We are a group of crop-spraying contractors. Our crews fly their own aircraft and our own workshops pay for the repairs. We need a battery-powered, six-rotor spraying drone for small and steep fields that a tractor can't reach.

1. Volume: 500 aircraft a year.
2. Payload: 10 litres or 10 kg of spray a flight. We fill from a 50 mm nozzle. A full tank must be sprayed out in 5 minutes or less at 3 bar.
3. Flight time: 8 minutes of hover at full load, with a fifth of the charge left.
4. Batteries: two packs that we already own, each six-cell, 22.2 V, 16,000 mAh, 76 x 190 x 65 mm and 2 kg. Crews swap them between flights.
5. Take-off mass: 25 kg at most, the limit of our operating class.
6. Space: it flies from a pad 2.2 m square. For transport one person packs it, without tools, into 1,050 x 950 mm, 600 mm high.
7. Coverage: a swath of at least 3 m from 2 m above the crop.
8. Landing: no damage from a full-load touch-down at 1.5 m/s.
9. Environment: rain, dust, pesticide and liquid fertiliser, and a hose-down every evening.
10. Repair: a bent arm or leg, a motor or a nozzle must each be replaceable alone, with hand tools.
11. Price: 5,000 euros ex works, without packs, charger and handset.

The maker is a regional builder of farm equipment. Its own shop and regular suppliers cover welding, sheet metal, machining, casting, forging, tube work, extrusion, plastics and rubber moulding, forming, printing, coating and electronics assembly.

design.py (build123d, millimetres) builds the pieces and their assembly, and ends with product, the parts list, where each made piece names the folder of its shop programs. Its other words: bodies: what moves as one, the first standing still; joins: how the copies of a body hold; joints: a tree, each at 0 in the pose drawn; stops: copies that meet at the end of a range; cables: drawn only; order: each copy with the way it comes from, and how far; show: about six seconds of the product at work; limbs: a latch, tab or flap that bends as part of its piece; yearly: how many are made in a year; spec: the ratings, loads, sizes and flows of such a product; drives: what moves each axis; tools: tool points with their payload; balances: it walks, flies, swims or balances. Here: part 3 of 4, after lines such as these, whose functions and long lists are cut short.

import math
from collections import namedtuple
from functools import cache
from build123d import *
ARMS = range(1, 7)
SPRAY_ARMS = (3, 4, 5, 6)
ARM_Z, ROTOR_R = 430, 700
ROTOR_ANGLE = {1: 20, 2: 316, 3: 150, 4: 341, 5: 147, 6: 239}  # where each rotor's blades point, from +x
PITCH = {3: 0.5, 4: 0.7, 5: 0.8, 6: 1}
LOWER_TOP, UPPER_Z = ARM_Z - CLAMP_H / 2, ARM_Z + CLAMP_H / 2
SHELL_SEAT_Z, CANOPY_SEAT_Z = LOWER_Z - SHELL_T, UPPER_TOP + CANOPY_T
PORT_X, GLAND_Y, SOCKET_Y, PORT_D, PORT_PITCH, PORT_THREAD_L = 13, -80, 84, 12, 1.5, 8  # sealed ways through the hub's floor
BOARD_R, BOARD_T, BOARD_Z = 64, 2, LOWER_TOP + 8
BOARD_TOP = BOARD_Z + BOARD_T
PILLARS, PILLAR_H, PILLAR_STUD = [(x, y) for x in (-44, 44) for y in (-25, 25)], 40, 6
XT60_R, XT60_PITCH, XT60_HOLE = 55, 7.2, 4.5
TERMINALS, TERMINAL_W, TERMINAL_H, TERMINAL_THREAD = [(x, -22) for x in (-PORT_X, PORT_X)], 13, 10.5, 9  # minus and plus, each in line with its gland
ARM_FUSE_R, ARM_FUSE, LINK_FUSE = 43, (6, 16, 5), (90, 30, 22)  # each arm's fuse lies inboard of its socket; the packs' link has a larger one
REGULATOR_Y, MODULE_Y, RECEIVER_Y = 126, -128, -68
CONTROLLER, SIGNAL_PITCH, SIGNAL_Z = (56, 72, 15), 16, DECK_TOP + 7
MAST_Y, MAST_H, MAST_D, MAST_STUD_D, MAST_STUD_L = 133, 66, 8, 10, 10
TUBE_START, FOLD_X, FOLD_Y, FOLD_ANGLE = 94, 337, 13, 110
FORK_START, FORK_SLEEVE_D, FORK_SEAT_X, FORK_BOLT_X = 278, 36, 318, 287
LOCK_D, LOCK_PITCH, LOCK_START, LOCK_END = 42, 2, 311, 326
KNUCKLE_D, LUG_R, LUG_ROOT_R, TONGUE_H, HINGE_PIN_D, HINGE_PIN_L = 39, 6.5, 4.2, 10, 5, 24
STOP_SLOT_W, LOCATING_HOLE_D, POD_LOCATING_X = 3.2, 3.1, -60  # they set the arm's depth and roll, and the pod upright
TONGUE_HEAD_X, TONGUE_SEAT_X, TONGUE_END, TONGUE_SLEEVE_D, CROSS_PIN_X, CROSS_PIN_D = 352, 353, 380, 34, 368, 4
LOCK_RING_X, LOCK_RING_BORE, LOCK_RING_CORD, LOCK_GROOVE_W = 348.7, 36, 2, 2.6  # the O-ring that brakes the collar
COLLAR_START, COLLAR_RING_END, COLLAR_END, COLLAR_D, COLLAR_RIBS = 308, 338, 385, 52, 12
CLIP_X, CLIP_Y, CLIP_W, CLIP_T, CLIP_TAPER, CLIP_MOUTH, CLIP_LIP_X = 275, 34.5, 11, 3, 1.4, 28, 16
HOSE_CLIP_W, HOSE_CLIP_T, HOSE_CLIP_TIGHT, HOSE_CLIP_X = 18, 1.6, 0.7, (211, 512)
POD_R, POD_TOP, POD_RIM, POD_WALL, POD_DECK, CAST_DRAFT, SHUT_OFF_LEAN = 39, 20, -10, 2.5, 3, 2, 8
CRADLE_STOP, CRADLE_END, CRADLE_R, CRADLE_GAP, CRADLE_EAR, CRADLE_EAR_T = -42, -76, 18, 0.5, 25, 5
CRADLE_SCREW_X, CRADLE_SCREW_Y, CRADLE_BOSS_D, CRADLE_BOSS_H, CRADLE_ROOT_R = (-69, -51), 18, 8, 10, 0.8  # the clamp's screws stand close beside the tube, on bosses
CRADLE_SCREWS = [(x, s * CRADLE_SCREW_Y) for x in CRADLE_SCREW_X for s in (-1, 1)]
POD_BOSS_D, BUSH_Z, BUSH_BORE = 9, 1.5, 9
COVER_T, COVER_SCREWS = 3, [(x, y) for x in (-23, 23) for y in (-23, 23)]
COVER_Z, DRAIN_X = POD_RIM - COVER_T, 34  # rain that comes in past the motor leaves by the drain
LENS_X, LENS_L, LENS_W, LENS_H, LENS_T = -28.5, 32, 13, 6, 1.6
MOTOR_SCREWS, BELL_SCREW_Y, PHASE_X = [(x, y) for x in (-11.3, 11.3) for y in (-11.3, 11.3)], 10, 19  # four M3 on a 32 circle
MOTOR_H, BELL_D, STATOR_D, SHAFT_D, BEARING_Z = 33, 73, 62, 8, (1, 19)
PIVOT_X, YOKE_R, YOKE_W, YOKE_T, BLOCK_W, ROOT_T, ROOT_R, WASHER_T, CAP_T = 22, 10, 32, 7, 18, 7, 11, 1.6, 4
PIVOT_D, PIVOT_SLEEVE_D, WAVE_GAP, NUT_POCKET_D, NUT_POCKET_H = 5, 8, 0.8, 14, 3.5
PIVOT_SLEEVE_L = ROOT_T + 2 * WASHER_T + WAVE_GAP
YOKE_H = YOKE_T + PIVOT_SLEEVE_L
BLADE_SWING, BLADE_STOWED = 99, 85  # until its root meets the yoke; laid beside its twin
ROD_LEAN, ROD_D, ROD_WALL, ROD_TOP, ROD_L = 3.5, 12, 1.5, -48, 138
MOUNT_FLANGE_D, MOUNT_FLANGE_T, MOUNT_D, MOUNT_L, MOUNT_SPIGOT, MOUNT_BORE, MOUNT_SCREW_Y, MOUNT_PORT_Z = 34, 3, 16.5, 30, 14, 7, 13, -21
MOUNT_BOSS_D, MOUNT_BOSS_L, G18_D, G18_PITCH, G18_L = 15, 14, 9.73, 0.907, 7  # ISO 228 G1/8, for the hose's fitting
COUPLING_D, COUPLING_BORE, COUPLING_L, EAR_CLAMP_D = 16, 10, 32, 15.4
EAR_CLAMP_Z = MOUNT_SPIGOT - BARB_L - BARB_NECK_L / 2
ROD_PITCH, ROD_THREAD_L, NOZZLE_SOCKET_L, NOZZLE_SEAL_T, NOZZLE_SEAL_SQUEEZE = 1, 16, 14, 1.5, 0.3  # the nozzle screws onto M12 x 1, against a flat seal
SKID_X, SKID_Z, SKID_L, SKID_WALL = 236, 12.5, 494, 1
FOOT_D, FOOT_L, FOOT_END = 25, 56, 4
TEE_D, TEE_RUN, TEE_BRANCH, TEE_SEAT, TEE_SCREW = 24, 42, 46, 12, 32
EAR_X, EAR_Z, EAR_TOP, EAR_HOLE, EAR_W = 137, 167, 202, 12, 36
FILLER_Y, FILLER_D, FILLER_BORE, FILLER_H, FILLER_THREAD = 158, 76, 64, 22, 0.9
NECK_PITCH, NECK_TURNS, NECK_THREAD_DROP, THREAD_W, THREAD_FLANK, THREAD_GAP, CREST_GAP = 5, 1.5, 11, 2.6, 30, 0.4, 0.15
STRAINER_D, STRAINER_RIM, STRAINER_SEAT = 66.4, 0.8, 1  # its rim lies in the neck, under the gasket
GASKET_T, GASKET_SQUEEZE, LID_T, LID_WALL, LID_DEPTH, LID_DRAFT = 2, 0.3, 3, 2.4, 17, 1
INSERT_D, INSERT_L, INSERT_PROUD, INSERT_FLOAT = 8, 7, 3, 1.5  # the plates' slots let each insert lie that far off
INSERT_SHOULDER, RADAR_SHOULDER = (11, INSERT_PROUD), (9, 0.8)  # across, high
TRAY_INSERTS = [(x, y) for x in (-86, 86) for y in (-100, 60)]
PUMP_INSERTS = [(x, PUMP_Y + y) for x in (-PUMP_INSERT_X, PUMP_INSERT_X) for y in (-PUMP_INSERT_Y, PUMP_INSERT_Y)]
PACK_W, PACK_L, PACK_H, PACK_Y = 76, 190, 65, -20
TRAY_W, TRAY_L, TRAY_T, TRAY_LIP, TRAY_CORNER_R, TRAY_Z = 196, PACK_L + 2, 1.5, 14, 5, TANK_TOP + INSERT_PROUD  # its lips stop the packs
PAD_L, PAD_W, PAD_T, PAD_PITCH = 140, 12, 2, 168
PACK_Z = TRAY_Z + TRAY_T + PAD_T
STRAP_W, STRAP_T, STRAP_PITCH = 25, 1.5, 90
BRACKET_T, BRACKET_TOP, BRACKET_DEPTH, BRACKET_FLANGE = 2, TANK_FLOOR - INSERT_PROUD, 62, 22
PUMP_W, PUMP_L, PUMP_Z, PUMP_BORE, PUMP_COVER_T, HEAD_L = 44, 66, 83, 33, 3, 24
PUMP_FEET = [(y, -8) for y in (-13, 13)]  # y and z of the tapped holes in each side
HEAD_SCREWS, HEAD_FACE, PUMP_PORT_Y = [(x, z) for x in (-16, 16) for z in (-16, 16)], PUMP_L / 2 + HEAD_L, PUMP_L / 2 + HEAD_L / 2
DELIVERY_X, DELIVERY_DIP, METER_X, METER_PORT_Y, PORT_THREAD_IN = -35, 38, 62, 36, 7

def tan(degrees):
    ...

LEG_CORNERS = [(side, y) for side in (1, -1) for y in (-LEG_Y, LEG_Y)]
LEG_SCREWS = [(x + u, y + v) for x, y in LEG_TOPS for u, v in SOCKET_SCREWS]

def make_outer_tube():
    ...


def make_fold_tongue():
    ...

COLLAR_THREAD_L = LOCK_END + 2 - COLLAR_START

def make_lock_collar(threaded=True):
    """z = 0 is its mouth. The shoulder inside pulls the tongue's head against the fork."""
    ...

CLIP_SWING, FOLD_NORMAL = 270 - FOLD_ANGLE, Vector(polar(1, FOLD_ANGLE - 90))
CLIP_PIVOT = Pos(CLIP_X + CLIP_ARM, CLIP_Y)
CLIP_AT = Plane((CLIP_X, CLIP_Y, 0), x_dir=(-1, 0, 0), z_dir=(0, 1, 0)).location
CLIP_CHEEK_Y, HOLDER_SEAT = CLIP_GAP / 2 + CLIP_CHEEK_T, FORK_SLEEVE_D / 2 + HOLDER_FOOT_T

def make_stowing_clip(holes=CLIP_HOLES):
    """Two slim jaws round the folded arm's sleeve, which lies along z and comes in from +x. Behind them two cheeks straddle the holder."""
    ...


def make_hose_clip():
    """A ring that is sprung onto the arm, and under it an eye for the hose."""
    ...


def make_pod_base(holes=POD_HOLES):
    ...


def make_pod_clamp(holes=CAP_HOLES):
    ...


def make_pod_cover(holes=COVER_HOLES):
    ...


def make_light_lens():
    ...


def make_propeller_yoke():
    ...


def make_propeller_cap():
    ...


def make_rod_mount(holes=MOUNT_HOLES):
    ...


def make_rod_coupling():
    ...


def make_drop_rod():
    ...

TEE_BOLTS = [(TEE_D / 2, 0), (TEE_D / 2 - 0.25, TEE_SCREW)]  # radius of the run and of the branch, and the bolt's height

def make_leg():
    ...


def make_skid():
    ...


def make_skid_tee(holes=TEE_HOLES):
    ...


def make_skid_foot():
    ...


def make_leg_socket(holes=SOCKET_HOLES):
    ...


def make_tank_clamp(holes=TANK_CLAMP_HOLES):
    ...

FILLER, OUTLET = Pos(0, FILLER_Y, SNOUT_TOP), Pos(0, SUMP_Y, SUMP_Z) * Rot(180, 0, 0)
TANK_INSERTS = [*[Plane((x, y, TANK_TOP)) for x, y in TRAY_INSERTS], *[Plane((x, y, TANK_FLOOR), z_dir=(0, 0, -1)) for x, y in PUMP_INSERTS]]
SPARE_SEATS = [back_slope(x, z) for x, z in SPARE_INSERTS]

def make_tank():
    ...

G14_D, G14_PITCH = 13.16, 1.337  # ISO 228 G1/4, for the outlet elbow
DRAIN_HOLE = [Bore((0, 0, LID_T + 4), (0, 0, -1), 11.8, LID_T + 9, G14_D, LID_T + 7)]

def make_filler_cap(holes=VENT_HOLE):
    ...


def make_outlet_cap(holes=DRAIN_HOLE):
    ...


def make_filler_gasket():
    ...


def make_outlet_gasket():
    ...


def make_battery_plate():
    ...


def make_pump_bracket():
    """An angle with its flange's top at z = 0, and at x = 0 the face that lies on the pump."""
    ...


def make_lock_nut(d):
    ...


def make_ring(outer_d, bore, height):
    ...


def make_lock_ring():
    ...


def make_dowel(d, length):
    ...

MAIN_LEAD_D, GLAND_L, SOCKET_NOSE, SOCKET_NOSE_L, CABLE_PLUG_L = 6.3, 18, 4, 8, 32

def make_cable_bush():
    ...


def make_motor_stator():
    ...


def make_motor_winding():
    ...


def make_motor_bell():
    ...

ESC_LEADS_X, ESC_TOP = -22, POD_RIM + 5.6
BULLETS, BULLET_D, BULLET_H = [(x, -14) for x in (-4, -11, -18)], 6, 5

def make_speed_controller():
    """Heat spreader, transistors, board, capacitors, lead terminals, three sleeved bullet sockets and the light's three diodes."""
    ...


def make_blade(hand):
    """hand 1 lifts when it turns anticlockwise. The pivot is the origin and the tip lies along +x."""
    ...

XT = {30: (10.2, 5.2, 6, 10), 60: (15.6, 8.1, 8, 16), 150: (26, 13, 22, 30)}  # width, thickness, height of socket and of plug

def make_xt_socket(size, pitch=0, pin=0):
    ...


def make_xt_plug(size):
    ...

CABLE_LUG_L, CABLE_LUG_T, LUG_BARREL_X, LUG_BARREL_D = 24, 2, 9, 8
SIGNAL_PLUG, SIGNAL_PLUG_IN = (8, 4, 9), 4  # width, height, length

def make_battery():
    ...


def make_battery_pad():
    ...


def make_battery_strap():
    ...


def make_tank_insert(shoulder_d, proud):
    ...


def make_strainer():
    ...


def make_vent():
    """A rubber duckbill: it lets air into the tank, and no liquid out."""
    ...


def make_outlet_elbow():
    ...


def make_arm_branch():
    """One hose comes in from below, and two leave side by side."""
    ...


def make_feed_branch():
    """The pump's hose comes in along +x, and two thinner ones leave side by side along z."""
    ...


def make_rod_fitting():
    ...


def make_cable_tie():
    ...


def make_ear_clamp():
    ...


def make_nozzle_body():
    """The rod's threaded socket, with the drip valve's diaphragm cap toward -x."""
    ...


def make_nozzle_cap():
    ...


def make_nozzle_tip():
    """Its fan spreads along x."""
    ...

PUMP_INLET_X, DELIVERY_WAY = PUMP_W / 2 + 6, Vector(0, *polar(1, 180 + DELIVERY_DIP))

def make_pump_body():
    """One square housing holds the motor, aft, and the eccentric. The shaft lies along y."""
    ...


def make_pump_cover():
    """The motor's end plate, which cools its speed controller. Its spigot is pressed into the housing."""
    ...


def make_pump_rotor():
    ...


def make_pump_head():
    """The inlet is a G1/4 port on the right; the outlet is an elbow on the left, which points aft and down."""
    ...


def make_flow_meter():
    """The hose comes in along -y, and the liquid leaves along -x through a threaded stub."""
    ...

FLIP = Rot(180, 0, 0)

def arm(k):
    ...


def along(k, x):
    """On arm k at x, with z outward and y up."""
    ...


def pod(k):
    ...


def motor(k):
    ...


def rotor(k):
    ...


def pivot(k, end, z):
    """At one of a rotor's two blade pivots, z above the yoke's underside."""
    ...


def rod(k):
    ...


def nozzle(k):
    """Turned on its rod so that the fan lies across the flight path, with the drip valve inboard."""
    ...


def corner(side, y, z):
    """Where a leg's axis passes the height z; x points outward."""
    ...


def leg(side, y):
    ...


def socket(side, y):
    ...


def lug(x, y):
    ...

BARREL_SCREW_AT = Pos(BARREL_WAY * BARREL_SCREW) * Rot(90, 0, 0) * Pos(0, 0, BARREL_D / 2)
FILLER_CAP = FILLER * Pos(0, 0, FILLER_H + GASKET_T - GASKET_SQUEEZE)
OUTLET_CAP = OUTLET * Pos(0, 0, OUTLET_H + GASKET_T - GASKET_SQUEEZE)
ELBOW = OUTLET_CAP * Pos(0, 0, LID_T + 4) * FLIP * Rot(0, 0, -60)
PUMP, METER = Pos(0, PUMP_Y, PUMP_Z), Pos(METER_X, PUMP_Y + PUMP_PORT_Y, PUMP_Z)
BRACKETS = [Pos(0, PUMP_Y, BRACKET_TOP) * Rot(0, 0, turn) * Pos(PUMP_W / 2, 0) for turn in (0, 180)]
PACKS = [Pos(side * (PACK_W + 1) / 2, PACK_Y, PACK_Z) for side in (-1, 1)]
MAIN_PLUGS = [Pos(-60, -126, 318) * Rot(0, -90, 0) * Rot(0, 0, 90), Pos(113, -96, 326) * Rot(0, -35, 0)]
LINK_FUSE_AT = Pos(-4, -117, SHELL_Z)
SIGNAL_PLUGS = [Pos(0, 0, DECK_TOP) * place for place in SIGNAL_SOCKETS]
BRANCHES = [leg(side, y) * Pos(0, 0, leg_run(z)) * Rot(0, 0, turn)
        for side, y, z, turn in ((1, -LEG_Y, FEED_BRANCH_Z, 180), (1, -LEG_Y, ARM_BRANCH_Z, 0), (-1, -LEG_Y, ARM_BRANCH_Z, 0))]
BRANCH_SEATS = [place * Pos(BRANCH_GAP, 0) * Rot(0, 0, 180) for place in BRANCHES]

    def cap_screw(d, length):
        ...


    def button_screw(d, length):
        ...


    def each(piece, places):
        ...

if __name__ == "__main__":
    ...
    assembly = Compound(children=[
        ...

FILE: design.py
        *each(make_stowing_clip(), [arm(k) * CLIP_AT for k in ARMS]),  # Stowing clip
        *each(button_screw(3, 16), [arm(k) * CLIP_PIVOT * Pos(0, 0, CLIP_CHEEK_Y) for k in ARMS]),  # Clip screw
        *each(make_lock_nut(3), [arm(k) * CLIP_PIVOT * Pos(0, 0, -CLIP_CHEEK_Y) * FLIP for k in ARMS]),  # Clip nut
        *each(cap_screw(5, 50), [arm(k) * Pos(FORK_BOLT_X, HOLDER_SEAT) * Rot(-90, 0, 0) for k in ARMS]),  # Fork bolt
        *each(make_lock_nut(5), [arm(k) * Pos(FORK_BOLT_X, -FORK_SLEEVE_D / 2) * Rot(90, 0, 0) for k in ARMS]),  # Fork nut
        *each(make_dowel(HINGE_PIN_D, HINGE_PIN_L), [arm(k) * Pos(FOLD_X, FOLD_Y, -HINGE_PIN_L / 2) for k in ARMS]),  # Hinge pin
        *each(make_fold_tongue(), [along(k, FOLD_X) for k in ARMS]),  # Fold tongue

        *each(make_lock_ring(), [along(k, LOCK_RING_X) for k in ARMS]),  # Lock ring
        *each(make_outer_tube(), [along(k, TONGUE_SEAT_X) for k in ARMS]),  # Outer tube
        *each(make_dowel(CROSS_PIN_D, TONGUE_SLEEVE_D), [arm(k) * Pos(CROSS_PIN_X, -TONGUE_SLEEVE_D / 2) * Rot(-90, 0, 0) for k in ARMS]),  # Cross pin
        *each(make_lock_collar(), [along(k, COLLAR_START) for k in ARMS]),  # Lock collar
        *each(make_hose_clip(), [along(k, HOSE_CLIP_X[1]) for k in ARMS] + [along(k, HOSE_CLIP_X[0]) for k in SPRAY_ARMS]),  # Hose clip

        *each(make_pod_base(), map(pod, ARMS)),  # Pod base
        *each(make_cable_bush(), [along(k, ROTOR_R + CRADLE_STOP + 6.5) * Pos(0, BUSH_Z) * FLIP for k in ARMS]),  # Cable bush
        *each(make_pod_clamp(), [pod(k) * FLIP for k in ARMS]),  # Pod clamp
        *each(cap_screw(3, 16), [pod(k) * Pos(x, y, -CRADLE_GAP - CRADLE_BOSS_H) * FLIP for k in ARMS for x, y in CRADLE_SCREWS]),  # Pod clamp screw
        *each(button_screw(3, 8), [pod(k) * Pos(POD_LOCATING_X, 0, POD_TOP) for k in ARMS]),  # Pod locating screw
        *each(make_pod_cover(), map(pod, ARMS)),  # Pod cover
        *each(button_screw(3, 10), [pod(k) * Pos(x, y, COVER_Z) * FLIP for k in ARMS for x, y in COVER_SCREWS]),  # Pod cover screw
        *each(make_light_lens(), [pod(k) * Pos(LENS_X, 0, COVER_Z) * FLIP for k in ARMS]),  # Light lens
        *each(make_speed_controller(), map(pod, ARMS)),  # Speed controller
        *each(make_motor_stator(), map(motor, ARMS)),  # Motor stator
        *each(make_motor_winding(), map(motor, ARMS)),  # Motor winding
        *each(make_ring(16, 10.9, 5), [motor(k) * Pos(0, 0, z) for k in ARMS for z in BEARING_Z]),  # Bearing outer ring
        *each(make_ring(10.6, SHAFT_D, 5), [motor(k) * Pos(0, 0, z) for k in ARMS for z in BEARING_Z]),  # Bearing inner ring
        *each(make_motor_bell(), map(rotor, ARMS)),  # Motor bell
        *each(cap_screw(3, 8), [motor(k) * Pos(x, y, -POD_DECK) * FLIP for k in ARMS for x, y in MOTOR_SCREWS]),  # Motor screw
        *each(make_propeller_yoke(), [rotor(k) * Pos(0, 0, MOTOR_H) for k in ARMS]),  # Propeller yoke
        *each(make_propeller_cap(), [rotor(k) * Pos(0, 0, MOTOR_H + YOKE_H) for k in ARMS]),  # Propeller cap
        *each(cap_screw(4, 30), [rotor(k) * Pos(0, s * BELL_SCREW_Y, MOTOR_H + YOKE_H + CAP_T) for k in ARMS for s in (1, -1)]),  # Propeller screw
        *each(make_blade(1), [pivot(k, end, YOKE_T + WASHER_T + ROOT_T / 2) for k in ARMS[::2] for end in (0, 1)]),  # Blade CCW
        *each(make_blade(-1), [pivot(k, end, YOKE_T + WASHER_T + ROOT_T / 2) for k in ARMS[1::2] for end in (0, 1)]),  # Blade CW
        *each(make_ring(16, 8.4, WASHER_T), [pivot(k, end, YOKE_T + z) for k in ARMS for z in (0, WASHER_T + ROOT_T) for end in (0, 1)]),  # Blade washer
        *each(make_ring(16, 8.4, 0.5), [pivot(k, end, YOKE_H - WAVE_GAP) for k in ARMS for end in (0, 1)]),  # Wave washer
        *each(make_ring(PIVOT_SLEEVE_D, PIVOT_D + 0.1, PIVOT_SLEEVE_L), [pivot(k, end, YOKE_T) for k in ARMS for end in (0, 1)]),  # Pivot sleeve
        *each(button_screw(PIVOT_D, 25), [pivot(k, end, YOKE_H + CAP_T) for k in ARMS for end in (0, 1)]),  # Blade screw
        *each(make_lock_nut(PIVOT_D), [pivot(k, end, NUT_POCKET_H) * FLIP for k in ARMS for end in (0, 1)]),  # Blade nut

        *each(make_rod_mount(), map(rod, SPRAY_ARMS)),  # Rod mount
        *each(button_screw(3, 8), [rod(k) * Pos(0, s * MOUNT_SCREW_Y, -MOUNT_FLANGE_T) * FLIP for k in SPRAY_ARMS for s in (1, -1)]),  # Rod screw
        *each(make_rod_fitting(), [rod(k) * Pos(-MOUNT_BOSS_L, 0, MOUNT_PORT_Z) * Rot(0, -90, 0) for k in SPRAY_ARMS]),  # Rod fitting
        *each(make_rod_coupling(), [rod(k) * Pos(0, 0, -MOUNT_L - COUPLING_L) for k in SPRAY_ARMS]),  # Rod coupling
        *each(make_ear_clamp(), [rod(k) * Pos(0, 0, -MOUNT_L - z) * Rot(0, 0, 180) for k in SPRAY_ARMS for z in (EAR_CLAMP_Z, COUPLING_L - EAR_CLAMP_Z)]),  # Ear clamp
        *each(make_drop_rod(), [rod(k) * Pos(0, 0, ROD_TOP - ROD_L) for k in SPRAY_ARMS]),  # Drop rod
        *each(make_ring(ROD_D, 7, NOZZLE_SEAL_T), [nozzle(k) * Pos(0, 0, NOZZLE_SEAL_SQUEEZE - NOZZLE_SOCKET_L - NOZZLE_SEAL_T) for k in SPRAY_ARMS]),  # Nozzle seal
        *each(make_nozzle_body(), map(nozzle, SPRAY_ARMS)),  # Nozzle body
        *each(make_nozzle_cap(), map(nozzle, SPRAY_ARMS)),  # Nozzle cap
        *each(make_nozzle_tip(), map(nozzle, SPRAY_ARMS)),  # Nozzle tip

        *each(make_leg_socket(), [socket(*c) for c in LEG_CORNERS]),  # Leg socket
        *each(cap_screw(3, 8), [Pos(x, y, LOWER_TOP) for x, y in LEG_SCREWS]),  # Socket screw
        *each(make_leg(), [leg(*c) * Pos(0, 0, TEE_SEAT) for c in LEG_CORNERS]),  # Leg
        *each(make_tank_clamp(), [corner(*c, EAR_TOP) for c in LEG_CORNERS]),  # Tank clamp
        *each(button_screw(3, 25), [place * BARREL_SCREW_AT for c in LEG_CORNERS for place in (socket(*c), corner(*c, EAR_TOP))]),  # Leg screw
        *each(make_skid_tee(), [leg(*c) for c in LEG_CORNERS]),  # Skid tee
        *each(make_skid(), [leg(side, 0) * Rot(90, 0, 0) * Pos(0, 0, -SKID_L / 2) for side in (1, -1)]),  # Skid
        *each(button_screw(3, 30), [leg(*c) * Pos(r, 0, z) * Rot(0, 90, 0) for c in LEG_CORNERS for r, z in TEE_BOLTS]),  # Tee screw
        *each(make_lock_nut(3), [leg(*c) * Pos(-r, 0, z) * Rot(0, -90, 0) for c in LEG_CORNERS for r, z in TEE_BOLTS]),  # Tee nut
        *each(make_skid_foot(), [Pos(side * SKID_X, end * (SKID_L / 2 + FOOT_END), SKID_Z) * Rot(90 * end, 0, 0) for side in (1, -1) for end in (1, -1)]),  # Skid foot

        make_tank(),  # Tank
        *each(make_tank_insert(*INSERT_SHOULDER), [seat.location for seat in TANK_INSERTS]),  # Tank insert
        *each(make_tank_insert(*RADAR_SHOULDER), [seat.location for seat in SPARE_SEATS]),  # Radar nut
        *each(make_ring(18, 6.4, 1.6), [Pos(side * EAR_X, y, EAR_Z) * FLIP for side, y in LEG_CORNERS]),  # Tank washer
        *each(make_ring(10, 6.4, EAR_TOP - EAR_Z), [Pos(side * EAR_X, y, EAR_Z) for side, y in LEG_CORNERS]),  # Tank sleeve
        *each(cap_screw(6, 45), [Pos(side * EAR_X, y, EAR_Z - 1.6) * FLIP for side, y in LEG_CORNERS]),  # Tank bolt
        FILLER * Pos(0, 0, FILLER_H - STRAINER_SEAT) * make_strainer(),  # Strainer
        FILLER_CAP * Pos(0, 0, -GASKET_T) * make_filler_gasket(),  # Filler gasket
        FILLER_CAP * make_filler_cap(),  # Filler cap
        FILLER_CAP * Pos(0, 0, LID_T) * make_vent(),  # Vent
        OUTLET_CAP * Pos(0, 0, -GASKET_T) * make_outlet_gasket(),  # Outlet gasket
        OUTLET_CAP * make_outlet_cap(),  # Outlet cap
        ELBOW * make_outlet_elbow(),  # Outlet elbow
        *each(make_pump_bracket(), BRACKETS),  # Pump bracket
        *each(cap_screw(4, 8), [Pos(x, y, BRACKET_TOP - BRACKET_T) * FLIP for x, y in PUMP_INSERTS]),  # Bracket screw
        *each(button_screw(4, 8), [place * Pos(BRACKET_T, y, PUMP_Z + z - BRACKET_TOP) * Rot(0, 90, 0) for place in BRACKETS for y, z in PUMP_FEET]),  # Pump screw
        PUMP * make_pump_body(),  # Pump body
        PUMP * make_pump_cover(),  # Pump cover
        PUMP * make_pump_rotor(),  # Pump rotor
        PUMP * make_pump_head(),  # Pump head
        *each(cap_screw(3, 30), [PUMP * Pos(x, HEAD_FACE, z) * Rot(-90, 0, 0) for x, z in HEAD_SCREWS]),  # Pump head screw
        METER * make_flow_meter(),  # Flow meter
        BRANCH_SEATS[0] * make_feed_branch(),  # Feed branch
        *each(make_arm_branch(), BRANCH_SEATS[1:]),  # Arm branch
        *each(make_cable_tie(), [place * Pos(0, 0, z) for place, z in zip(BRANCHES, (14, -14, -14))]),  # Cable tie

        Pos(0, 0, TRAY_Z) * make_battery_plate(),  # Battery plate
        *each(button_screw(4, 8), [Pos(x, y, TRAY_Z + TRAY_T) for x, y in TRAY_INSERTS]),  # Battery plate screw
        *each(make_battery_pad(), [Pos(0, PACK_Y + s * PAD_PITCH / 2, TRAY_Z + TRAY_T) for s in (-1, 1)]),  # Battery pad
        *each(make_battery(), PACKS),  # Battery
        *each(make_battery_strap(), [Pos(0, PACK_Y + s * STRAP_PITCH / 2, PACK_Z) for s in (-1, 1)]),  # Battery strap
        *each(make_xt_socket(150), MAIN_PLUGS),  # Battery socket
        *each(make_xt_plug(150), [place * Pos(0, 0, XT[150][2]) for place in MAIN_PLUGS]),  # Battery plug
    ])


# Product

def made(material, finish, **more):
    return {"material": material, "finish": finish, **more}


def bought(name, finish=None, grams=None, **more):
    return {"bought": name, **({"finish": finish} if finish else {}), **({"grams": grams} if grams else {}), **more}


def thread(male, d, start, end, pitch=None):
    return {"male": male, "d": d, "pitch": pitch or PITCH[d], "from": list(start), "to": list(end)}


def threads(bores):
    return [thread(False, b.tap, b.at, Vector(b.at) + Vector(b.along) * b.tap_depth, PITCH.get(b.tap, G14_PITCH)) for b in bores if b.tap]


ALU, HARD_ALU, CAST, NYLON, LAMINATE = "aluminium 6061-T6", "aluminium 7075-T6", "aluminium A380", "PA6-GF30", "phenolic laminate"
CARBON = "carbon fibre"  # wrapped tube; an outer ply of glass, and epoxy on the cut edges, insulate it from the aluminium
BLACK, ANODISED, PAINTED, STEEL, WHITE = "#22272e plastic", "#23282f anodised", "#22272e paint", "#2c2f33 stainless steel", "#f1f0e8 plastic"
MOTOR = "brushless outrunner motor 6215, 180 rpm/V, 44 V 2000 W"
PUMP_UNIT = "brushless motor 12 V 45 W with built-in PWM speed controller and diaphragm pump, 5 L/min, bypass at 5 bar, G1/4 inlet, 12 mm push-fit outlet"
NOZZLE = "flat-fan spray nozzle 110-015 with drip valve and quarter-turn cap, M12 x 1 inlet"

MADE = {
    "Lower plate": made(ALU, ANODISED), "Upper plate": made(ALU, ANODISED), "Controller deck": made(LAMINATE, BLACK), "Battery plate": made("aluminium 5052-H32", ANODISED),
    "Hub shell": made("ASA", BLACK), "Canopy": made("ASA", "#1848b8 plastic"),
    "Arm clamp": made(ALU, ANODISED), "Arm seal": made("rubber EPDM", "black rubber"), "Power board": made("FR4", "#14181a plastic"),
    "Inner tube": made(CARBON, BLACK), "Outer tube": made(CARBON, BLACK),
    "Fold fork": made(ALU, ANODISED, threads=[thread(True, LOCK_D, (0, 0, LOCK_START - FOLD_X), (0, 0, LOCK_END - FOLD_X), LOCK_PITCH)]),
    "Fold tongue": made(ALU, ANODISED),
    "Lock collar": made(NYLON, BLACK, threads=[thread(False, LOCK_D, (0, 0, 0), (0, 0, COLLAR_THREAD_L), LOCK_PITCH)]),
    "Stowing clip": made(NYLON, BLACK), "Clip holder": made(NYLON, BLACK), "Hose clip": made(NYLON, BLACK, flexible=True),
    "Pod base": made(CAST, PAINTED), "Pod clamp": made(CAST, PAINTED), "Pod cover": made(CAST, PAINTED), "Light lens": made("PC", "#10d0a0 plastic"),
    "Propeller yoke": made(ALU, ANODISED), "Propeller cap": made(ALU, ANODISED),
    "Rod mount": made(NYLON, BLACK), "Drop rod": made(ALU, ANODISED, threads=[thread(True, ROD_D, (0, 0, 0), (0, 0, ROD_THREAD_L), ROD_PITCH)]),
    "Leg socket": made(CAST, PAINTED), "Tank clamp": made(CAST, PAINTED), "Leg": made(HARD_ALU, ANODISED), "Skid": made(HARD_ALU, ANODISED),
    "Skid tee": made(NYLON, BLACK), "Skid foot": made("rubber EPDM", "black rubber"),
    "Tank": made("HDPE", WHITE),
    "Filler cap": made("PP", BLACK), "Outlet cap": made("PP", BLACK, threads=threads(DRAIN_HOLE)),
    "Filler gasket": made("rubber EPDM", "black rubber"), "Outlet gasket": made("rubber EPDM", "black rubber"),
    "Pump bracket": made("aluminium 5052-H32", ANODISED)}

# Each screw that goes into a metal thread without a lock nut gets medium threadlocker, which the joins leave out
FASTENERS = {
    "Lower plate screw": "ISO7380 M3x8", "Upper plate screw": "ISO4762 M3x8", "Pinch screw": "ISO4762 M3x30", "Locating screw": "ISO4762 M3x10",
    "Stop screw": "ISO7380 M3x10", "Shell screw": "ISO7380 M3x8", "Canopy screw": "ISO7380 M3x8", "Pillar screw": "ISO7380 M3x6",
    "Terminal screw": "ISO7380 M6x10", "Deck screw": "ISO4762 M3x8", "Mast nut": "ISO4035 M10x1",
    "Fork bolt": "ISO4762 M5x50", "Fork nut": "ISO7040 M5", "Hinge pin": "ISO2338 5x24", "Cross pin": "ISO2338 4x34",
    "Clip screw": "ISO7380 M3x16", "Clip nut": "ISO10511 M3",
    "Pod clamp screw": "ISO4762 M3x16", "Pod cover screw": "ISO7380 M3x10", "Motor screw": "ISO4762 M3x8",
    "Pod locating screw": "ISO7380 M3x8", "Propeller screw": "ISO4762 M4x30", "Blade nut": "ISO7040 M5",
    "Rod screw": "ISO7380 M3x8", "Socket screw": "ISO4762 M3x8", "Leg screw": "ISO7380 M3x25", "Tee screw": "ISO7380 M3x30", "Tee nut": "ISO10511 M3",
    "Tank bolt": "ISO4762 M6x45", "Bracket screw": "ISO4762 M4x8", "Pump screw": "ISO7380 M4x8",
    "Pump head screw": "ISO4762 M3x30", "Battery plate screw": "ISO7380 M4x8"}

YELLOW = "#f0a818 plastic"
PORT_THREAD = thread(True, PORT_D, (0, 0, 0), (0, 0, PORT_THREAD_L), PORT_PITCH)
M12_KINDS = {"Meter": "A-coded, 4 poles, 4 A", "Pump": "T-coded, 4 poles, 12 A"}
MAIN_PLUG = "two poles, 8 mm contacts, anti-spark, 150 A, 300 A for 10 s"
UNITS = {
    "Canopy seal": bought("self-adhesive EPDM foam strip 5 x 3", "black rubber", material="foam"),
    "Gland": bought("nylon cable gland M12 x 1.5 for 3.5 to 7 mm, IP68", BLACK, 4, threads=[PORT_THREAD]),
    "Port nut": bought("nickel-plated brass gland nut M12 x 1.5", "nickel", 2, threads=[thread(False, PORT_D, (0, 0, 0), (0, 0, 2.8), PORT_PITCH)]),
    **{f"{unit} socket": bought(f"M12 panel socket with seal, {kind}, IP67", BLACK, 9, threads=[
        PORT_THREAD, thread(True, PORT_D, (0, 0, -SOCKET_NOSE), (0, 0, -SOCKET_NOSE - SOCKET_NOSE_L), 1)]) for unit, kind in M12_KINDS.items()},
    **{f"{unit} plug": bought(f"M12 cable plug, {kind}, IP67", BLACK, 10, threads=[thread(False, PORT_D, (0, 0, 0), (0, 0, 1 - SOCKET_NOSE_L), 1)])
       for unit, kind in M12_KINDS.items()},
    "Cable bush": bought("split flanged cable bush for a 17.5 mm hole", "black rubber", material="rubber EPDM"),
    "Status light": bought("status light module 5 V 0.5 W", "#dfe8f4 plastic", 6),
    "Board pillar": bought("hexagon pillar M3 x 8, tapped through", "brass", 1, threads=[thread(False, 3, (0, 0, 0), (0, 0, BOARD_Z - LOWER_TOP))]),
    "Deck pillar": bought("hexagon pillar M3 x 40, male and female", "aluminium", 3,
                          threads=[thread(True, 3, (0, 0, 0), (0, 0, -PILLAR_STUD)), thread(False, 3, (0, 0, PILLAR_H), (0, 0, PILLAR_H - 8))]),
    "Arm socket": bought("XT60 board socket 60 A", YELLOW, 4), "Arm plug": bought("XT60 cable plug 60 A", YELLOW, 4),
    "Supply socket": bought("XT30 board socket 30 A", YELLOW, 1), "Supply plug": bought("XT30 cable plug 30 A", YELLOW, 1),
    "Arm fuse": bought("surface-mount board fuse 80 A, 75 V DC", WHITE, 2),
    "Link fuse": bought("slow bolt-down fuse 250 A, 70 V DC, in a sealed in-line holder for 8 AWG", BLACK, 60),
    "Battery socket": bought(f"battery cable socket, {MAIN_PLUG}", YELLOW, 18), "Battery plug": bought(f"battery cable plug, {MAIN_PLUG}", YELLOW, 17),
    "Power terminal": bought("M6 brass board terminal, 25 pins, 240 A, 300 A for 10 s", "tin", 13,
                             threads=[thread(False, 6, (0, 0, TERMINAL_H), (0, 0, TERMINAL_H - TERMINAL_THREAD))]),
    "Cable lug": bought("tinned copper ring lug M6, 8 AWG", "tin", 6), "Terminal washer": bought("DIN137 M6"),
    "Lug sleeve": bought("adhesive-lined heat-shrink sleeve 12 to 4", BLACK, 1), "Signal plug": bought("keyed signal plug, 1.25 mm pitch, 1 A", WHITE, 0.3),
    "Flight controller": bought("agricultural flight controller with gyros, accelerometers and barometer, 5 V 3 W", "aluminium", 90),
    "Power module": bought("power module 11 to 60 V in, 5 V 3 A out, with voltage sensing", ANODISED, 40),
    "Pump regulator": bought("pump regulator 15 to 60 V in, 12 V 6 A out", ANODISED, 72),
    "Radio receiver": bought("2.4 GHz radio receiver 5 V 1 W", BLACK, 20),
    "Antenna mast": bought("hollow aluminium GNSS mast 66 mm, with sealed M10 x 1 stud", ANODISED, 14,
                           threads=[thread(True, MAST_STUD_D, (0, 0, 0), (0, 0, -MAST_STUD_L), 1)]),
    "Satellite antenna": bought("GNSS receiver with compass 5 V 0.5 W", WHITE, 35),
    "Speed controller": bought("potted field-oriented speed controller 12S 80 A, with navigation light and 4 mm bullet sockets", "#1c5c34 plastic", 60),
    "Motor stator": bought(MOTOR, ANODISED, 135, threads=[thread(False, 3, (x, y, 0), (x, y, 7)) for x, y in MOTOR_SCREWS]),
    "Motor winding": bought(MOTOR, "copper", 85),
    "Motor bell": bought(MOTOR, ANODISED, 125, threads=[thread(False, 4, (0, s * BELL_SCREW_Y, MOTOR_H), (0, s * BELL_SCREW_Y, MOTOR_H - 8.4))
                                                        for s in (1, -1)]),
    "Bearing outer ring": bought(MOTOR, "steel", 3), "Bearing inner ring": bought(MOTOR, "steel", 1),  # two sealed 688 bearings, 8 x 16 x 5
    "Blade CCW": bought("folding propeller blade 23 x 8.8 in, anticlockwise, carbon-filled nylon", BLACK, 36),
    "Blade CW": bought("folding propeller blade 23 x 8.8 in, clockwise, carbon-filled nylon", BLACK, 36),
    "Blade screw": bought("ISO7380 M5x25", "#2c2f33 zinc steel", material="alloy steel 42CrMo4"),  # class 10.9: a blade pulls 2.2 kN at full speed
    "Pivot sleeve": bought("stainless spacer sleeve 8 x 5.1 x 11", "stainless steel", material="stainless steel 304"),
    "Blade washer": bought("NYLON M8"), "Wave washer": bought("DIN137 M8"), "Lock ring": bought("ORING 36x2", "black rubber", material="rubber EPDM"),
    "Rod fitting": bought("push-fit connector 8 mm to G1/8, with face seal", BLACK, 8, threads=[thread(True, G18_D, (0, 0, 0), (0, 0, -G18_L), G18_PITCH)]),
    "Rod coupling": bought("braid-reinforced silicone hose 10 x 16, 10 bar, 32 long", "black rubber", material="silicone"),
    "Ear clamp": bought("stepless stainless ear clamp 17.0", STEEL, 2),
    "Nozzle seal": bought("flat sealing washer 12 x 7 x 1.5", "black rubber", material="rubber FKM"),
    "Nozzle body": bought(NOZZLE, BLACK, 18, threads=[thread(False, ROD_D, (0, 0, 0), (0, 0, -NOZZLE_SOCKET_L - 1), ROD_PITCH)]),
    "Nozzle cap": bought(NOZZLE, "#10c090 plastic", 4), "Nozzle tip": bought(NOZZLE, "#10c090 plastic", 2),
    "Tank insert": bought("knurled heat-set brass insert M4, closed, with 3 mm shoulder", "brass", 4,
                          threads=[thread(False, 4, (0, 0, INSERT_PROUD), (0, 0, 1.5 - INSERT_L))]),
    "Radar nut": bought("knurled heat-set brass insert M4, closed, with flange", "brass", 3, threads=[thread(False, 4, (0, 0, RADAR_SHOULDER[1]), (0, 0, 1.5 - INSERT_L))]),
    "Tank sleeve": bought("aluminium spacer 10 x 6.4 x 35", "aluminium", 4),  # takes the bolt's pull, which would make the tank creep
    "Tank washer": bought("large stainless washer ISO 7093, 6.4 x 18", STEEL, 3),
    "Strainer": bought("filler strainer basket 64 mm, 40 mesh", WHITE, 12),
    "Vent": bought("snap-in duckbill breather valve for a 6 mm hole", "black rubber", material="rubber EPDM"),
    "Outlet elbow": bought("push-fit elbow 12 mm to G1/4", BLACK, 22, threads=[thread(True, G14_D, (0, 0, 0), (0, 0, 7), G14_PITCH)]),
    "Pump body": bought(PUMP_UNIT, BLACK, 195, threads=[
        *[thread(False, 4, (side * PUMP_W / 2, y, z), (side * (PUMP_W / 2 - 6.5), y, z)) for side in (1, -1) for y, z in PUMP_FEET],
        *[thread(False, 3, (x, PUMP_L / 2, z), (x, PUMP_L / 2 - 8, z)) for x, z in HEAD_SCREWS]]),
    "Pump cover": bought(PUMP_UNIT, "#8a8e94 anodised", 15), "Pump rotor": bought(PUMP_UNIT, "steel", 70),
    "Pump head": bought(PUMP_UNIT, BLACK, 60, threads=[thread(False, G14_D, (PUMP_INLET_X, PUMP_PORT_Y, 0), (PUMP_INLET_X - PORT_THREAD_IN - 2, PUMP_PORT_Y, 0), G14_PITCH)]),
    "Flow meter": bought("turbine flow meter 0.3 to 6 L/min, 5 V, 12 mm push-fit inlet, G1/4 swivel outlet with face seal", WHITE, 35,
                         threads=[thread(True, G14_D, (PUMP_INLET_X - METER_X, 0, 0), (PUMP_INLET_X - METER_X - PORT_THREAD_IN, 0, 0), G14_PITCH)]),
    "Feed branch": bought("push-fit branch elbow 12 mm to 2 x 8 mm", BLACK, 18), "Arm branch": bought("push-fit Y connector 8 mm", BLACK, 12),
    "Cable tie": bought("cable tie 3.6 x 150", BLACK, material="PA6", flexible=True),
    "Battery": bought("lithium polymer pack 6S 22.2 V 16000 mAh 25C, with protection and thermistor", "#8a8e94 plastic", 2000),
    "Battery pad": bought("self-adhesive EPDM strip 12 x 2", "black rubber", material="rubber EPDM"),
    "Battery strap": bought("hook-and-loop battery strap 25 x 550 with buckle", BLACK, 20, material="fabric")}

PIECES = {**{name: {"folder": name.lower().replace(" ", "_"), **piece} for name, piece in MADE.items()},
          **{name: bought(size, STEEL, material="stainless steel 304") for name, size in FASTENERS.items()}, **UNITS}


def copies(name, count, group=1):
    """The names of count copies of a piece: the first lot of that many, or a later one."""
    return [f"{name}-{(group - 1) * count + i + 1}" for i in range(count)]


def blades(k):
    return copies("Blade CCW" if k % 2 else "Blade CW", 2, (k + 1) // 2)


def lots(group, **counts):
    return [copy for name, count in counts.items() for copy in copies(name.replace("_", " "), count, group)]


def rod_copies(k):
    counts = dict(Rod_mount=1, Rod_screw=2, Rod_fitting=1, Rod_coupling=1, Ear_clamp=2, Drop_rod=1, Nozzle_seal=1, Nozzle_body=1, Nozzle_cap=1, Nozzle_tip=1)
    return lots(SPRAY_ARMS.index(k) + 1, **counts) if k in SPRAY_ARMS else []


def point(place, x=0, y=0, z=0):
    return list((place * Pos(x, y, z)).position)


def way(place, x=0, y=0, z=0):
    return list(Vector(point(place, x, y, z)) - place.position)


BODIES, JOINTS, JOINS, STOPS, DRIVES, LIMBS = {"frame": []}, [], [], [], [], []
# The collar is a union nut. It rides on the folding half, runs off the fork's thread in nine turns, and then slides back as far as the hose clip.
COLLAR_TURN, COLLAR_BACK = (LOCK_END - COLLAR_START) / LOCK_PITCH * 360, 100
JAW_ROOT, JAW_OPENS = (-17.3, 7), 6.8
COLLAR_TRAVEL = HOSE_CLIP_X[1] - HOSE_CLIP_W / 2 - COLLAR_END


def jaws(k, degrees=JAW_OPENS):
    return {f"jaw {k}a": degrees, f"jaw {k}b": degrees}


def stowed(k):
    """Joint values that lay the blades of arm k side by side along it, draw its collar back and swing its clip round."""
    turn = (90 + 60 * k - ROTOR_ANGLE[k]) % 360
    return {f"blade {k}a": BLADE_STOWED, f"blade {k}b": -BLADE_STOWED, f"rotor {k}": turn,
            f"lock {k}.turn": COLLAR_TURN, f"lock {k}.slide": COLLAR_BACK, f"clip {k}": CLIP_SWING}


for k in ARMS:
    after = k % 6 + 1
    BODIES[f"arm {k}"] = lots(k, Fold_tongue=1, Lock_ring=1, Outer_tube=1, Cross_pin=1, Hose_clip=1, Pod_base=1, Cable_bush=1, Pod_clamp=1,
                              Pod_clamp_screw=4, Pod_locating_screw=1, Pod_cover=1, Pod_cover_screw=4, Light_lens=1,
                              Speed_controller=1, Motor_stator=1, Motor_winding=1, Bearing_outer_ring=2, Motor_screw=4) + rod_copies(k)
    BODIES[f"collar {k}"] = [f"Lock collar-{k}"]
    BODIES[f"clip {k}"] = lots(k, Stowing_clip=1, Clip_screw=1, Clip_nut=1)
    BODIES[f"rotor {k}"] = lots(k, Motor_bell=1, Bearing_inner_ring=2, Propeller_yoke=1, Propeller_cap=1, Propeller_screw=2,
                                Pivot_sleeve=2, Blade_washer=4, Wave_washer=2, Blade_screw=2, Blade_nut=2)
    JOINTS += [
        {"name": f"fold {k}", "type": "hinge", "on": "frame", "moves": f"arm {k}",
         "at": point(arm(k), FOLD_X, FOLD_Y), "axis": [0, 0, 1], "range": [0, FOLD_ANGLE],
         "holds_by": [f"Lock collar-{k}", f"Fold fork-{k}"], "after": {**jaws(k), **stowed(k), **stowed(after), f"fold {after}": 50}},
        {"name": f"lock {k}", "type": "turn-slide", "on": f"arm {k}", "moves": f"collar {k}",
         "at": point(arm(k), COLLAR_START), "axis": way(arm(k), 1), "range": [0, COLLAR_TRAVEL]},
        {"name": f"clip {k}", "type": "hinge", "on": "frame", "moves": f"clip {k}", "at": point(arm(k) * CLIP_PIVOT), "axis": [0, 0, -1],
         "range": [0, CLIP_SWING], "holds_by": [f"Stowing clip-{k}", f"Clip holder-{k}"]},  # its screw pinches the cheeks onto the holder
        {"name": f"rotor {k}", "type": "hinge", "on": f"arm {k}", "moves": f"rotor {k}", "at": point(motor(k)), "axis": [0, 0, 1]}]
    for end, (letter, blade) in enumerate(zip("ab", blades(k))):
        BODIES[f"blade {k}{letter}"] = [blade]
        JOINTS.append({"name": f"blade {k}{letter}", "type": "hinge", "on": f"rotor {k}", "moves": f"blade {k}{letter}",
                       "at": point(pivot(k, end, YOKE_T)), "axis": [0, 0, 1],
                       "range": [-BLADE_SWING, BLADE_SWING], "holds_by": [copies("Blade washer", 4, k)[end], blade]})
    for letter, s in (("a", 1), ("b", -1)):
        LIMBS.append({"name": f"jaw {k}{letter}", "of": f"Stowing clip-{k}",
                      "box": [[JAW_ROOT[0] - 4, min(s * JAW_ROOT[1], s * 30), -CLIP_W], [20, max(s * JAW_ROOT[1], s * 30), CLIP_W]],
                      "at": point(arm(k) * CLIP_AT, JAW_ROOT[0], s * JAW_ROOT[1]), "axis": way(arm(k) * CLIP_AT, z=s), "range": [0, JAW_OPENS]})
    STOPS += [{"joint": f"fold {k}", "at": at, "between": [f"Fold tongue-{k}", f"Fold fork-{k}"]} for at in (0, FOLD_ANGLE)]
    STOPS += [{"joint": f"clip {k}", "at": at, "between": [f"Stowing clip-{k}", f"Clip holder-{k}"]} for at in (0, CLIP_SWING)]
    DRIVES.append({"joint": f"rotor {k}", "by": [f"Motor stator-{k}", f"Motor bell-{k}"], "rated": 1.5, "peak": 3, "speed": 6500 * 6})
    JOINS += [*[[clamp, f"Inner tube-{k}", "clamp"] for clamp in copies("Arm clamp", 2, k)],
              [f"Arm seal-{k}", f"Inner tube-{k}", "press"], [f"Inner tube-{k}", f"Fold fork-{k}", "glue"], [f"Hinge pin-{k}", f"Fold fork-{k}", "press"],
              [f"Outer tube-{k}", f"Fold tongue-{k}", "glue"], [f"Cross pin-{k}", f"Fold tongue-{k}", "press"],
              [f"Lock ring-{k}", f"Fold tongue-{k}", "press"], [f"Hose clip-{k}", f"Outer tube-{k}", "clamp"],
              [f"Pod clamp-{k}", f"Outer tube-{k}", "clamp"], [f"Pod base-{k}", f"Outer tube-{k}", "clamp"],
              [f"Cable bush-{k}", f"Pod base-{k}", "press"], [f"Light lens-{k}", f"Pod cover-{k}", "glue"],
              [f"Speed controller-{k}", f"Pod cover-{k}", "glue"],
              *[[outer, f"Motor stator-{k}", "press"] for outer in copies("Bearing outer ring", 2, k)],
              *[[inner, f"Motor bell-{k}", "press"] for inner in copies("Bearing inner ring", 2, k)],
              [f"Arm fuse-{k}", "Power board-1", "solder"], [f"Arm socket-{k}", "Power board-1", "solder"], [f"Arm plug-{k}", f"Arm socket-{k}", "press"]]

for n, k in enumerate(SPRAY_ARMS, 1):
    JOINS += [[f"Hose clip-{6 + n}", f"Inner tube-{k}", "clamp"], [f"Rod coupling-{n}", f"Rod mount-{n}", "press"],
              [f"Rod coupling-{n}", f"Drop rod-{n}", "press"],
              *[[clamp, f"Rod coupling-{n}", "crimp"] for clamp in copies("Ear clamp", 2, n)]]
for n in (1, 2):
    JOINS += [[f"Supply socket-{n}", "Power board-1", "solder"], [f"Supply plug-{n}", f"Supply socket-{n}", "press"],
              [f"Battery plug-{n}", f"Battery socket-{n}", "press"],
              [f"Lug sleeve-{n}", f"Cable lug-{n}", "glue"], [f"Battery pad-{n}", "Battery plate-1", "glue"], *[[strap, f"Battery-{n}", "tie"] for strap in copies("Battery strap", 2)],
              *[[foot, f"Skid-{n}", "press"] for foot in copies("Skid foot", 2, n)]]
JOINS += [*[[terminal, "Power board-1", "solder"] for terminal in copies("Power terminal", 2)],
          *[[plug, "Flight controller-1", "press"] for plug in copies("Signal plug", 12)], ["Canopy seal-1", "Canopy-1", "glue"],
          *[[f"{unit}-1", "Controller deck-1", "glue"] for unit in ("Flight controller", "Radio receiver")],
          ["Satellite antenna-1", "Antenna mast-1", "glue"],  # foam tape, as under the two units on the deck
          *[[f"{unit}-1", "Lower plate-1", "glue"] for unit in ("Power module", "Pump regulator")],  # heat-conducting tape
          ["Status light-1", "Hub shell-1", "glue"], ["Link fuse-1", "Hub shell-1", "glue"],
          *[[insert, "Tank-1", "press"] for insert in copies("Tank insert", 8) + copies("Radar nut", 4)],  # heat-set
          *[[f"Cable tie-{n}", other, "tie"] for n, pair in enumerate((("Feed branch-1", "Leg-1"), ("Arm branch-1", "Leg-1"), ("Arm branch-2", "Leg-3")), 1)
            for other in pair]]
BODIES["pump rotor"] = ["Pump rotor-1"]
BODIES["filler cap"] = ["Filler cap-1", "Filler gasket-1", "Vent-1"]
JOINS += [["Filler gasket-1", "Filler cap-1", "press"], ["Outlet gasket-1", "Outlet cap-1", "press"], ["Vent-1", "Filler cap-1", "snap"],
          ["Pump cover-1", "Pump body-1", "press"]]
JOINTS += [{"name": "pump", "type": "hinge", "on": "frame", "moves": "pump rotor", "at": point(PUMP), "axis": [0, 1, 0]},
           {"name": "filler", "type": "screw", "on": "frame", "moves": "filler cap", "at": point(FILLER),
            "axis": [0, 0, 1], "pitch": NECK_PITCH, "range": [0, 1080], "comes_out": True}]
DRIVES.append({"joint": "pump", "by": ["Pump body-1", "Pump rotor-1"], "rated": 0.09, "peak": 0.18, "speed": 3500 * 6})


# Order of assembly. Leads are drawn through each arm before its pod is closed, and hoses go on last; neither has a step

def put(names, come=None, travel=30, **more):
    return {"put": [names] if isinstance(names, str) else names, **({"from": list(come), "travel": travel} if come else {}), **more}


def aside(name, steps, come, travel, **more):
    return [{"group": name, "steps": steps}, put(f"@{name}", come, travel, **more)]


ABOVE, BELOW, WORLD = (0, 0, 1), (0, 0, -1), Location()


def arm_steps(k):
    out, back, left, right = (way(arm(k), x, y) for x, y in ((1, 0), (-1, 0), (0, 1), (0, -1)))
    base = [put(f"Pod base-{k}"), put(f"Cable bush-{k}", back, 45),
            put(lots(k, Motor_stator=1, Motor_winding=1, Motor_bell=1, Bearing_outer_ring=2, Bearing_inner_ring=2), ABOVE, 20),
            put(copies("Motor screw", 4, k), BELOW, 45)]
    cover = [put(f"Pod cover-{k}"), put(f"Light lens-{k}", BELOW, 15), put(f"Speed controller-{k}", ABOVE, 15)]
    inner_clip = [put(f"Hose clip-{7 + SPRAY_ARMS.index(k)}", back, 130)] if k in SPRAY_ARMS else []
    return aside(f"arm {k}", [
        put(f"Fold fork-{k}"), put(f"Fold tongue-{k}", out), put(f"Lock ring-{k}", out, 40), put(f"Hinge pin-{k}", ABOVE, 45), put(f"Inner tube-{k}", back, 50),
        put(f"Clip holder-{k}", left, 25), put(f"Fork bolt-{k}", left, 60), put(f"Fork nut-{k}", right, 15),
        put(f"Stowing clip-{k}", left, 25), put(f"Clip screw-{k}", ABOVE), put(f"Clip nut-{k}", BELOW),
        put(f"Outer tube-{k}", out, 40), put(f"Cross pin-{k}", right, 45), put(f"Lock collar-{k}", out, 360), put(f"Hose clip-{k}", out, 160),
        *inner_clip, put(f"Arm seal-{k}", back, 80),
        *aside(f"pod {k}", base, ABOVE, 40), put(f"Pod locating screw-{k}", ABOVE), put(f"Pod clamp-{k}", BELOW), put(copies("Pod clamp screw", 4, k), BELOW),
        *aside(f"cover {k}", cover, BELOW, 30), put(copies("Pod cover screw", 4, k), BELOW)], out, 85)


def rod_steps(n, k):
    down = way(rod(k), z=-1)
    return [put(f"Rod mount-{n}", down, 20), put(copies("Rod screw", 2, n), down, 50),
            put(f"Rod fitting-{n}", way(rod(k), -1), 12), put(f"Rod coupling-{n}", down, 20),
            put(copies("Ear clamp", 2, n), down, 35), put(f"Drop rod-{n}", down, 20),
            *aside(f"nozzle {n}", [put(lots(n, Nozzle_body=1, Nozzle_cap=1, Nozzle_tip=1)), put(f"Nozzle seal-{n}", way(rod(k), z=1), 20)], down, 20)]


def propeller_steps(k):
    washers = copies("Blade washer", 4, k)
    stack = (copies("Pivot sleeve", 2, k), washers[:2], blades(k), washers[2:], copies("Wave washer", 2, k), f"Propeller cap-{k}", copies("Blade screw", 2, k))
    steps = [put(f"Propeller yoke-{k}"), *[put(names, ABOVE) for names in stack], put(copies("Blade nut", 2, k), BELOW)]
    return [*aside(f"propeller {k}", steps, ABOVE, 20), put(copies("Propeller screw", 2, k), ABOVE, 35)]


def leg_steps(n, c):
    down = way(leg(*c), z=-1)
    return [put(f"Leg-{n}", down, 45), put(f"Tank clamp-{n}", down, 240),
            put(copies("Leg screw", 2, n), way(leg(*c), y=-1), 30), put(f"Skid tee-{n}", down, 45)]


def skid_steps(n, side):
    place = leg(side, 0)
    return [put(f"Skid-{n}", (0, 1, 0), 340), put(copies("Tee screw", 4, n), way(place, 1), 35), put(copies("Tee nut", 4, n), way(place, -1), 12),
            put(f"Skid foot-{2 * n - 1}", (0, 1, 0), 60), put(f"Skid foot-{2 * n}", (0, -1, 0), 60)]


BOARD_STEPS = [put("Power board-1"), put(copies("Arm socket", 6) + copies("Arm fuse", 6) + copies("Supply socket", 2) + copies("Power terminal", 2), ABOVE, 10)]
CANOPY_STEPS = [put("Canopy-1"), put("Canopy seal-1", BELOW), put("Antenna mast-1", ABOVE), put("Mast nut-1", BELOW), put("Satellite antenna-1", ABOVE)]
PUMP_STEPS = [put(["Pump body-1", "Pump cover-1", "Pump rotor-1", "Pump head-1"]), put(copies("Pump head screw", 4), (0, 1, 0), 40), put("Flow meter-1", (1, 0, 0), 15)]
TANK_STEPS = [
    put("Tank-1"), put(copies("Tank insert", 4), ABOVE, 15), put(copies("Tank insert", 4, 2), BELOW, 15),
    put(copies("Radar nut", 4), SPARE_SEATS[0].z_dir, 15),
    put("Strainer-1", ABOVE, 65),
    *aside("filler cap", [put("Filler cap-1"), put("Filler gasket-1", BELOW), put("Vent-1", ABOVE)], ABOVE, 20, lead=NECK_PITCH, at=point(FILLER)),
    *aside("outlet cap", [put("Outlet cap-1"), put("Outlet gasket-1", ABOVE), put("Outlet elbow-1", BELOW)], BELOW, 20, lead=NECK_PITCH, at=point(OUTLET)),
    put(copies("Pump bracket", 2), BELOW), put(copies("Bracket screw", 4), BELOW, 70),
    *aside("pump", PUMP_STEPS, BELOW, 50), *[put(copies("Pump screw", 2, n), way(place, 1), 12) for n, place in enumerate(BRACKETS, 1)],
    put("Battery plate-1", ABOVE), put(copies("Battery plate screw", 4), ABOVE), put(copies("Battery pad", 2), ABOVE)]
ORDER = [
    put("Lower plate-1"), put(copies("Arm clamp", 12), ABOVE), put(copies("Lower plate screw", 24) + copies("Stop screw", 6), BELOW),
    put(copies("Board pillar", 4), ABOVE, 50), put(copies("Pillar screw", 4), BELOW),
    put(copies("Leg socket", 4), BELOW), put(copies("Socket screw", 16), ABOVE, 50),
    put("Hub shell-1", BELOW, 85), put(copies("Shell screw", 6), BELOW), put("Status light-1", (0, -1, 0), 15),
    put([*copies("Gland", 2), "Meter socket-1", "Pump socket-1"], BELOW), put(copies("Port nut", 4), ABOVE, 50), put("Link fuse-1", BELOW),
    *aside("power board", BOARD_STEPS, ABOVE, 50), put(copies("Deck pillar", 4), ABOVE),
    *[step for n in (1, 2) for step in aside(f"lug {n}", [put(f"Cable lug-{n}"), put(f"Lug sleeve-{n}", (0, -1, 0), 20)], ABOVE, 50)],
    put(copies("Terminal washer", 2), ABOVE, 50), put(copies("Terminal screw", 2), ABOVE, 50),
    put(["Power module-1", "Pump regulator-1"], ABOVE, 50), put(copies("Supply plug", 2), ABOVE),
    put("Upper plate-1", ABOVE), put(copies("Upper plate screw", 12), ABOVE),
    *[step for n, c in enumerate(LEG_CORNERS, 1) for step in leg_steps(n, c)], *skid_steps(1, 1), *skid_steps(2, -1),
    *[step for k in ARMS for step in arm_steps(k)],
    put(copies("Locating screw", 6), ABOVE), put(copies("Pinch screw", 12), ABOVE, 40), put(copies("Arm plug", 6), ABOVE),
    *aside("tank", TANK_STEPS, BELOW, 260), put(copies("Tank sleeve", 4), BELOW, 45), put(copies("Tank washer", 4), BELOW), put(copies("Tank bolt", 4), BELOW, 70),
    *[put(branch, way(place, 1), 20) for branch, place in zip(("Feed branch-1", "Arm branch-1", "Arm branch-2"), BRANCHES)],
    put(copies("Cable tie", 3), in_place="tied"),
    *[step for n, k in enumerate(SPRAY_ARMS, 1) for step in rod_steps(n, k)],
    put("Controller deck-1", ABOVE), put(copies("Deck screw", 4), ABOVE), put("Flight controller-1", ABOVE),
    *[put(copies("Signal plug", 3, side + 1), way(SIGNAL_PLUGS[3 * side], z=1), 6) for side in range(4)], put("Radio receiver-1", ABOVE),
    *aside("canopy", CANOPY_STEPS, ABOVE, 45), put(copies("Canopy screw", 6), ABOVE), put(["Meter plug-1", "Pump plug-1"], BELOW, 12),
    put(copies("Battery", 2), path=[[0, 0, TRAY_LIP + 2], [0, -260, 0]]), put(copies("Battery strap", 2), in_place="threaded"),
    put(copies("Battery plug", 2), (0, -1, 0), 80), *[put(f"Battery socket-{n}", way(place, z=-1), 10) for n, place in enumerate(MAIN_PLUGS, 1)],
    *[step for k in ARMS for step in propeller_steps(k)]]


# Leads and hoses

def cable(d, finish, *runs, beside=0):
    """Each run is (body, place, corner points); the corners are rounded to a little over three diameters, its own or those of a lead beside it."""
    through = []
    for body, place, corners in runs:
        p = [Vector(point(place, *c)) for c in corners]
        heads = [(b - a).normalized() for a, b in zip(p, p[1:])]
        stations = [(p[0], heads[0])]
        for at, u, v in zip(p[1:], heads, heads[1:]):
            reach = 3.15 * max(d, beside) * tan(u.get_angle(v) / 2)
            stations += [(at - u * reach, u), (at + v * reach, v)]
        for at, head in stations + [(p[-1], heads[-1])]:
            if not through or (at - Vector(through[-1][1])).length > 0.8:
                through.append([body, [round(v, 2) for v in at], [round(v, 4) for v in head]])
    return {"d": d, "finish": finish, "through": through}


def fixed(d, finish, *corners):
    return cable(d, finish, ("frame", WORLD, corners))


RED, BLACK_LEAD, GREY, HOSE = "#c0281e rubber", "black rubber", "#8c9096 rubber", "#dde6e6 plastic"
PLUG_TOP = BOARD_TOP + XT[60][2] + XT[60][3] - ARM_Z
ESC_X, LOOM_D, FOLD_SPAN = ROTOR_R + ESC_LEADS_X, 9.5, 5
# An arm's three leads run as one loom, in a braided sleeve from the fork's bolt to past the cross pin.
# The fold draws out 29 mm of it, and the wave in the outer tube holds 55.
LOOM_IN = [(255, 0, 3), (FORK_BOLT_X, 0, 8), (FORK_SEAT_X + 4, 0, 3), (FOLD_X - FOLD_SPAN, 0, 3)]
LOOM_OUT = [(FOLD_X + FOLD_SPAN, 0, 3), (TONGUE_SEAT_X - 4, 0, 3), (CROSS_PIN_X, 0, 8), (392, 0, 4)]
LOOM_SLACK = [(400, 0, 3), *[(418 + 24 * i, 0, -16 * (-1) ** i) for i in range(9)], (626, 0, 0), (645, 0, BUSH_Z), (ESC_X, 0, BUSH_Z)]


def in_loom(points, y, z):
    return [(u, v + y, w + z) for u, v, w in points]


def signal(n, run=0):
    """Where the lead leaves the flight controller's plug n, or so much further on."""
    return point(SIGNAL_PLUGS[n], z=SIGNAL_PLUG[2] - SIGNAL_PLUG_IN + run)


CABLES = []
for k, n, side in zip(ARMS, (2, 6, 7, 8, 0, 1), (-1, 1, -1, -1, 1, -1)):
    for s, colour in ((1, RED), (-1, BLACK_LEAD)):
        y, over = s * XT60_PITCH / 2, PLUG_TOP + 13
        start = [(XT60_R, y, PLUG_TOP), (XT60_R, y, over), (XT60_R + 26, y, over), (XT60_R + 26, s * 2.1, 0), (120, s * 2.1, 0)]
        CABLES.append(cable(4, colour, ("frame", arm(k), start + in_loom(LOOM_IN, s * 2.1, -1)), (f"arm {k}", arm(k), in_loom(LOOM_OUT + LOOM_SLACK, s * 2.1, -1))))
    start = [signal(n), signal(n, 10), *[point(arm(k), *at) for at in ((72, side * 12, SIGNAL_Z - ARM_Z), (72, side * 12, 7), (TUBE_START, side * 5, 7), (130, 0, 4), (150, 0, 4.4))]]
    CABLES.append(cable(2, GREY, ("frame", WORLD, start), ("frame", arm(k), in_loom(LOOM_IN, 0, 1.4)), (f"arm {k}", arm(k), in_loom(LOOM_OUT + LOOM_SLACK, 0, 1.4)), beside=3.5))
    CABLES.append(cable(LOOM_D, "black fabric", ("frame", arm(k), LOOM_IN), (f"arm {k}", arm(k), LOOM_OUT)))
    for i, (x, y) in enumerate(BULLETS):  # the phase leads' loop lets the cover down far enough for a hand to plug them
        start, far, z = PHASE_X + 3.5 * (i - 1), 15 + 3.5 * i, POD_TOP - 9.7
        CABLES.append(cable(3, BLACK_LEAD, (f"arm {k}", pod(k), [(start, -4, POD_TOP), (start, -4, z), (start, far, z), (x, far, z), (x, y, z), (x, y, ESC_TOP + BULLET_H)])))

PACK_REAR, MAIN_PLUG_L, POLE = PACK_Y - PACK_L / 2, XT[150][2] + XT[150][3], XT[150][0] / 4


def from_lug(n, down_to):
    x, y = TERMINALS[n]
    start = point(lug(x, y), CABLE_LUG_L, 0, LUG_BARREL_D / 2)
    return [start, (x, GLAND_Y, start[2]), (x, GLAND_Y, down_to)]


def from_plug(n, pole, run):
    return [point(MAIN_PLUGS[n], 0, pole * POLE, MAIN_PLUG_L + z) for z in (0, run)]


def from_fuse(end, run):
    """So far beyond one end of the link's fuse."""
    return point(LINK_FUSE_AT, end * (LINK_FUSE[0] / 2 + run), 0, -LINK_FUSE[2] / 2)


LEFT_TURN = [(-133, -84, MAIN_PLUGS[0].position.Z + 8 + s * POLE) for s in (1, -1)]
CABLES += [  # minus from the left pack, plus from the right one, and between them the link that puts the two in series
    fixed(MAIN_LEAD_D, BLACK_LEAD, *from_lug(0, 364), LEFT_TURN[0], *from_plug(0, -1, 21)[::-1]),
    fixed(MAIN_LEAD_D, RED, *from_lug(1, 355), *from_plug(1, 1, 18)[::-1]),
    fixed(MAIN_LEAD_D, RED, *from_plug(0, 1, 21), LEFT_TURN[1], (-86, -92, 336), from_fuse(-1, 18), from_fuse(-1, 0)),
    fixed(MAIN_LEAD_D, RED, from_fuse(1, 0), from_fuse(1, 12), *from_plug(1, -1, 18)[::-1])]
for s, colour in ((1, RED), (-1, BLACK_LEAD)):
    left, right, z = point(MAIN_PLUGS[0], 0, s * POLE), point(MAIN_PLUGS[1], 0, s * POLE), PACK_Z + 26 - s * POLE
    CABLES += [fixed(MAIN_LEAD_D, colour, left, (-34 - s * POLE, -136, left[2]), (-34 - s * POLE, -136, z - 5), (-34 - s * POLE, PACK_REAR, z - 5)),
               fixed(MAIN_LEAD_D, colour, right, point(MAIN_PLUGS[1], 0, s * POLE, -26), (96, -142, z), (48, -142, z), (48, PACK_REAR, z))]

XT30_TOP, PORT_TOP, MODULE_TOP, REGULATOR_FACE = BOARD_TOP + XT[30][2] + XT[30][3], SHELL_SEAT_Z + PORT_THREAD_L, LOWER_TOP + 20, REGULATOR_Y - 17
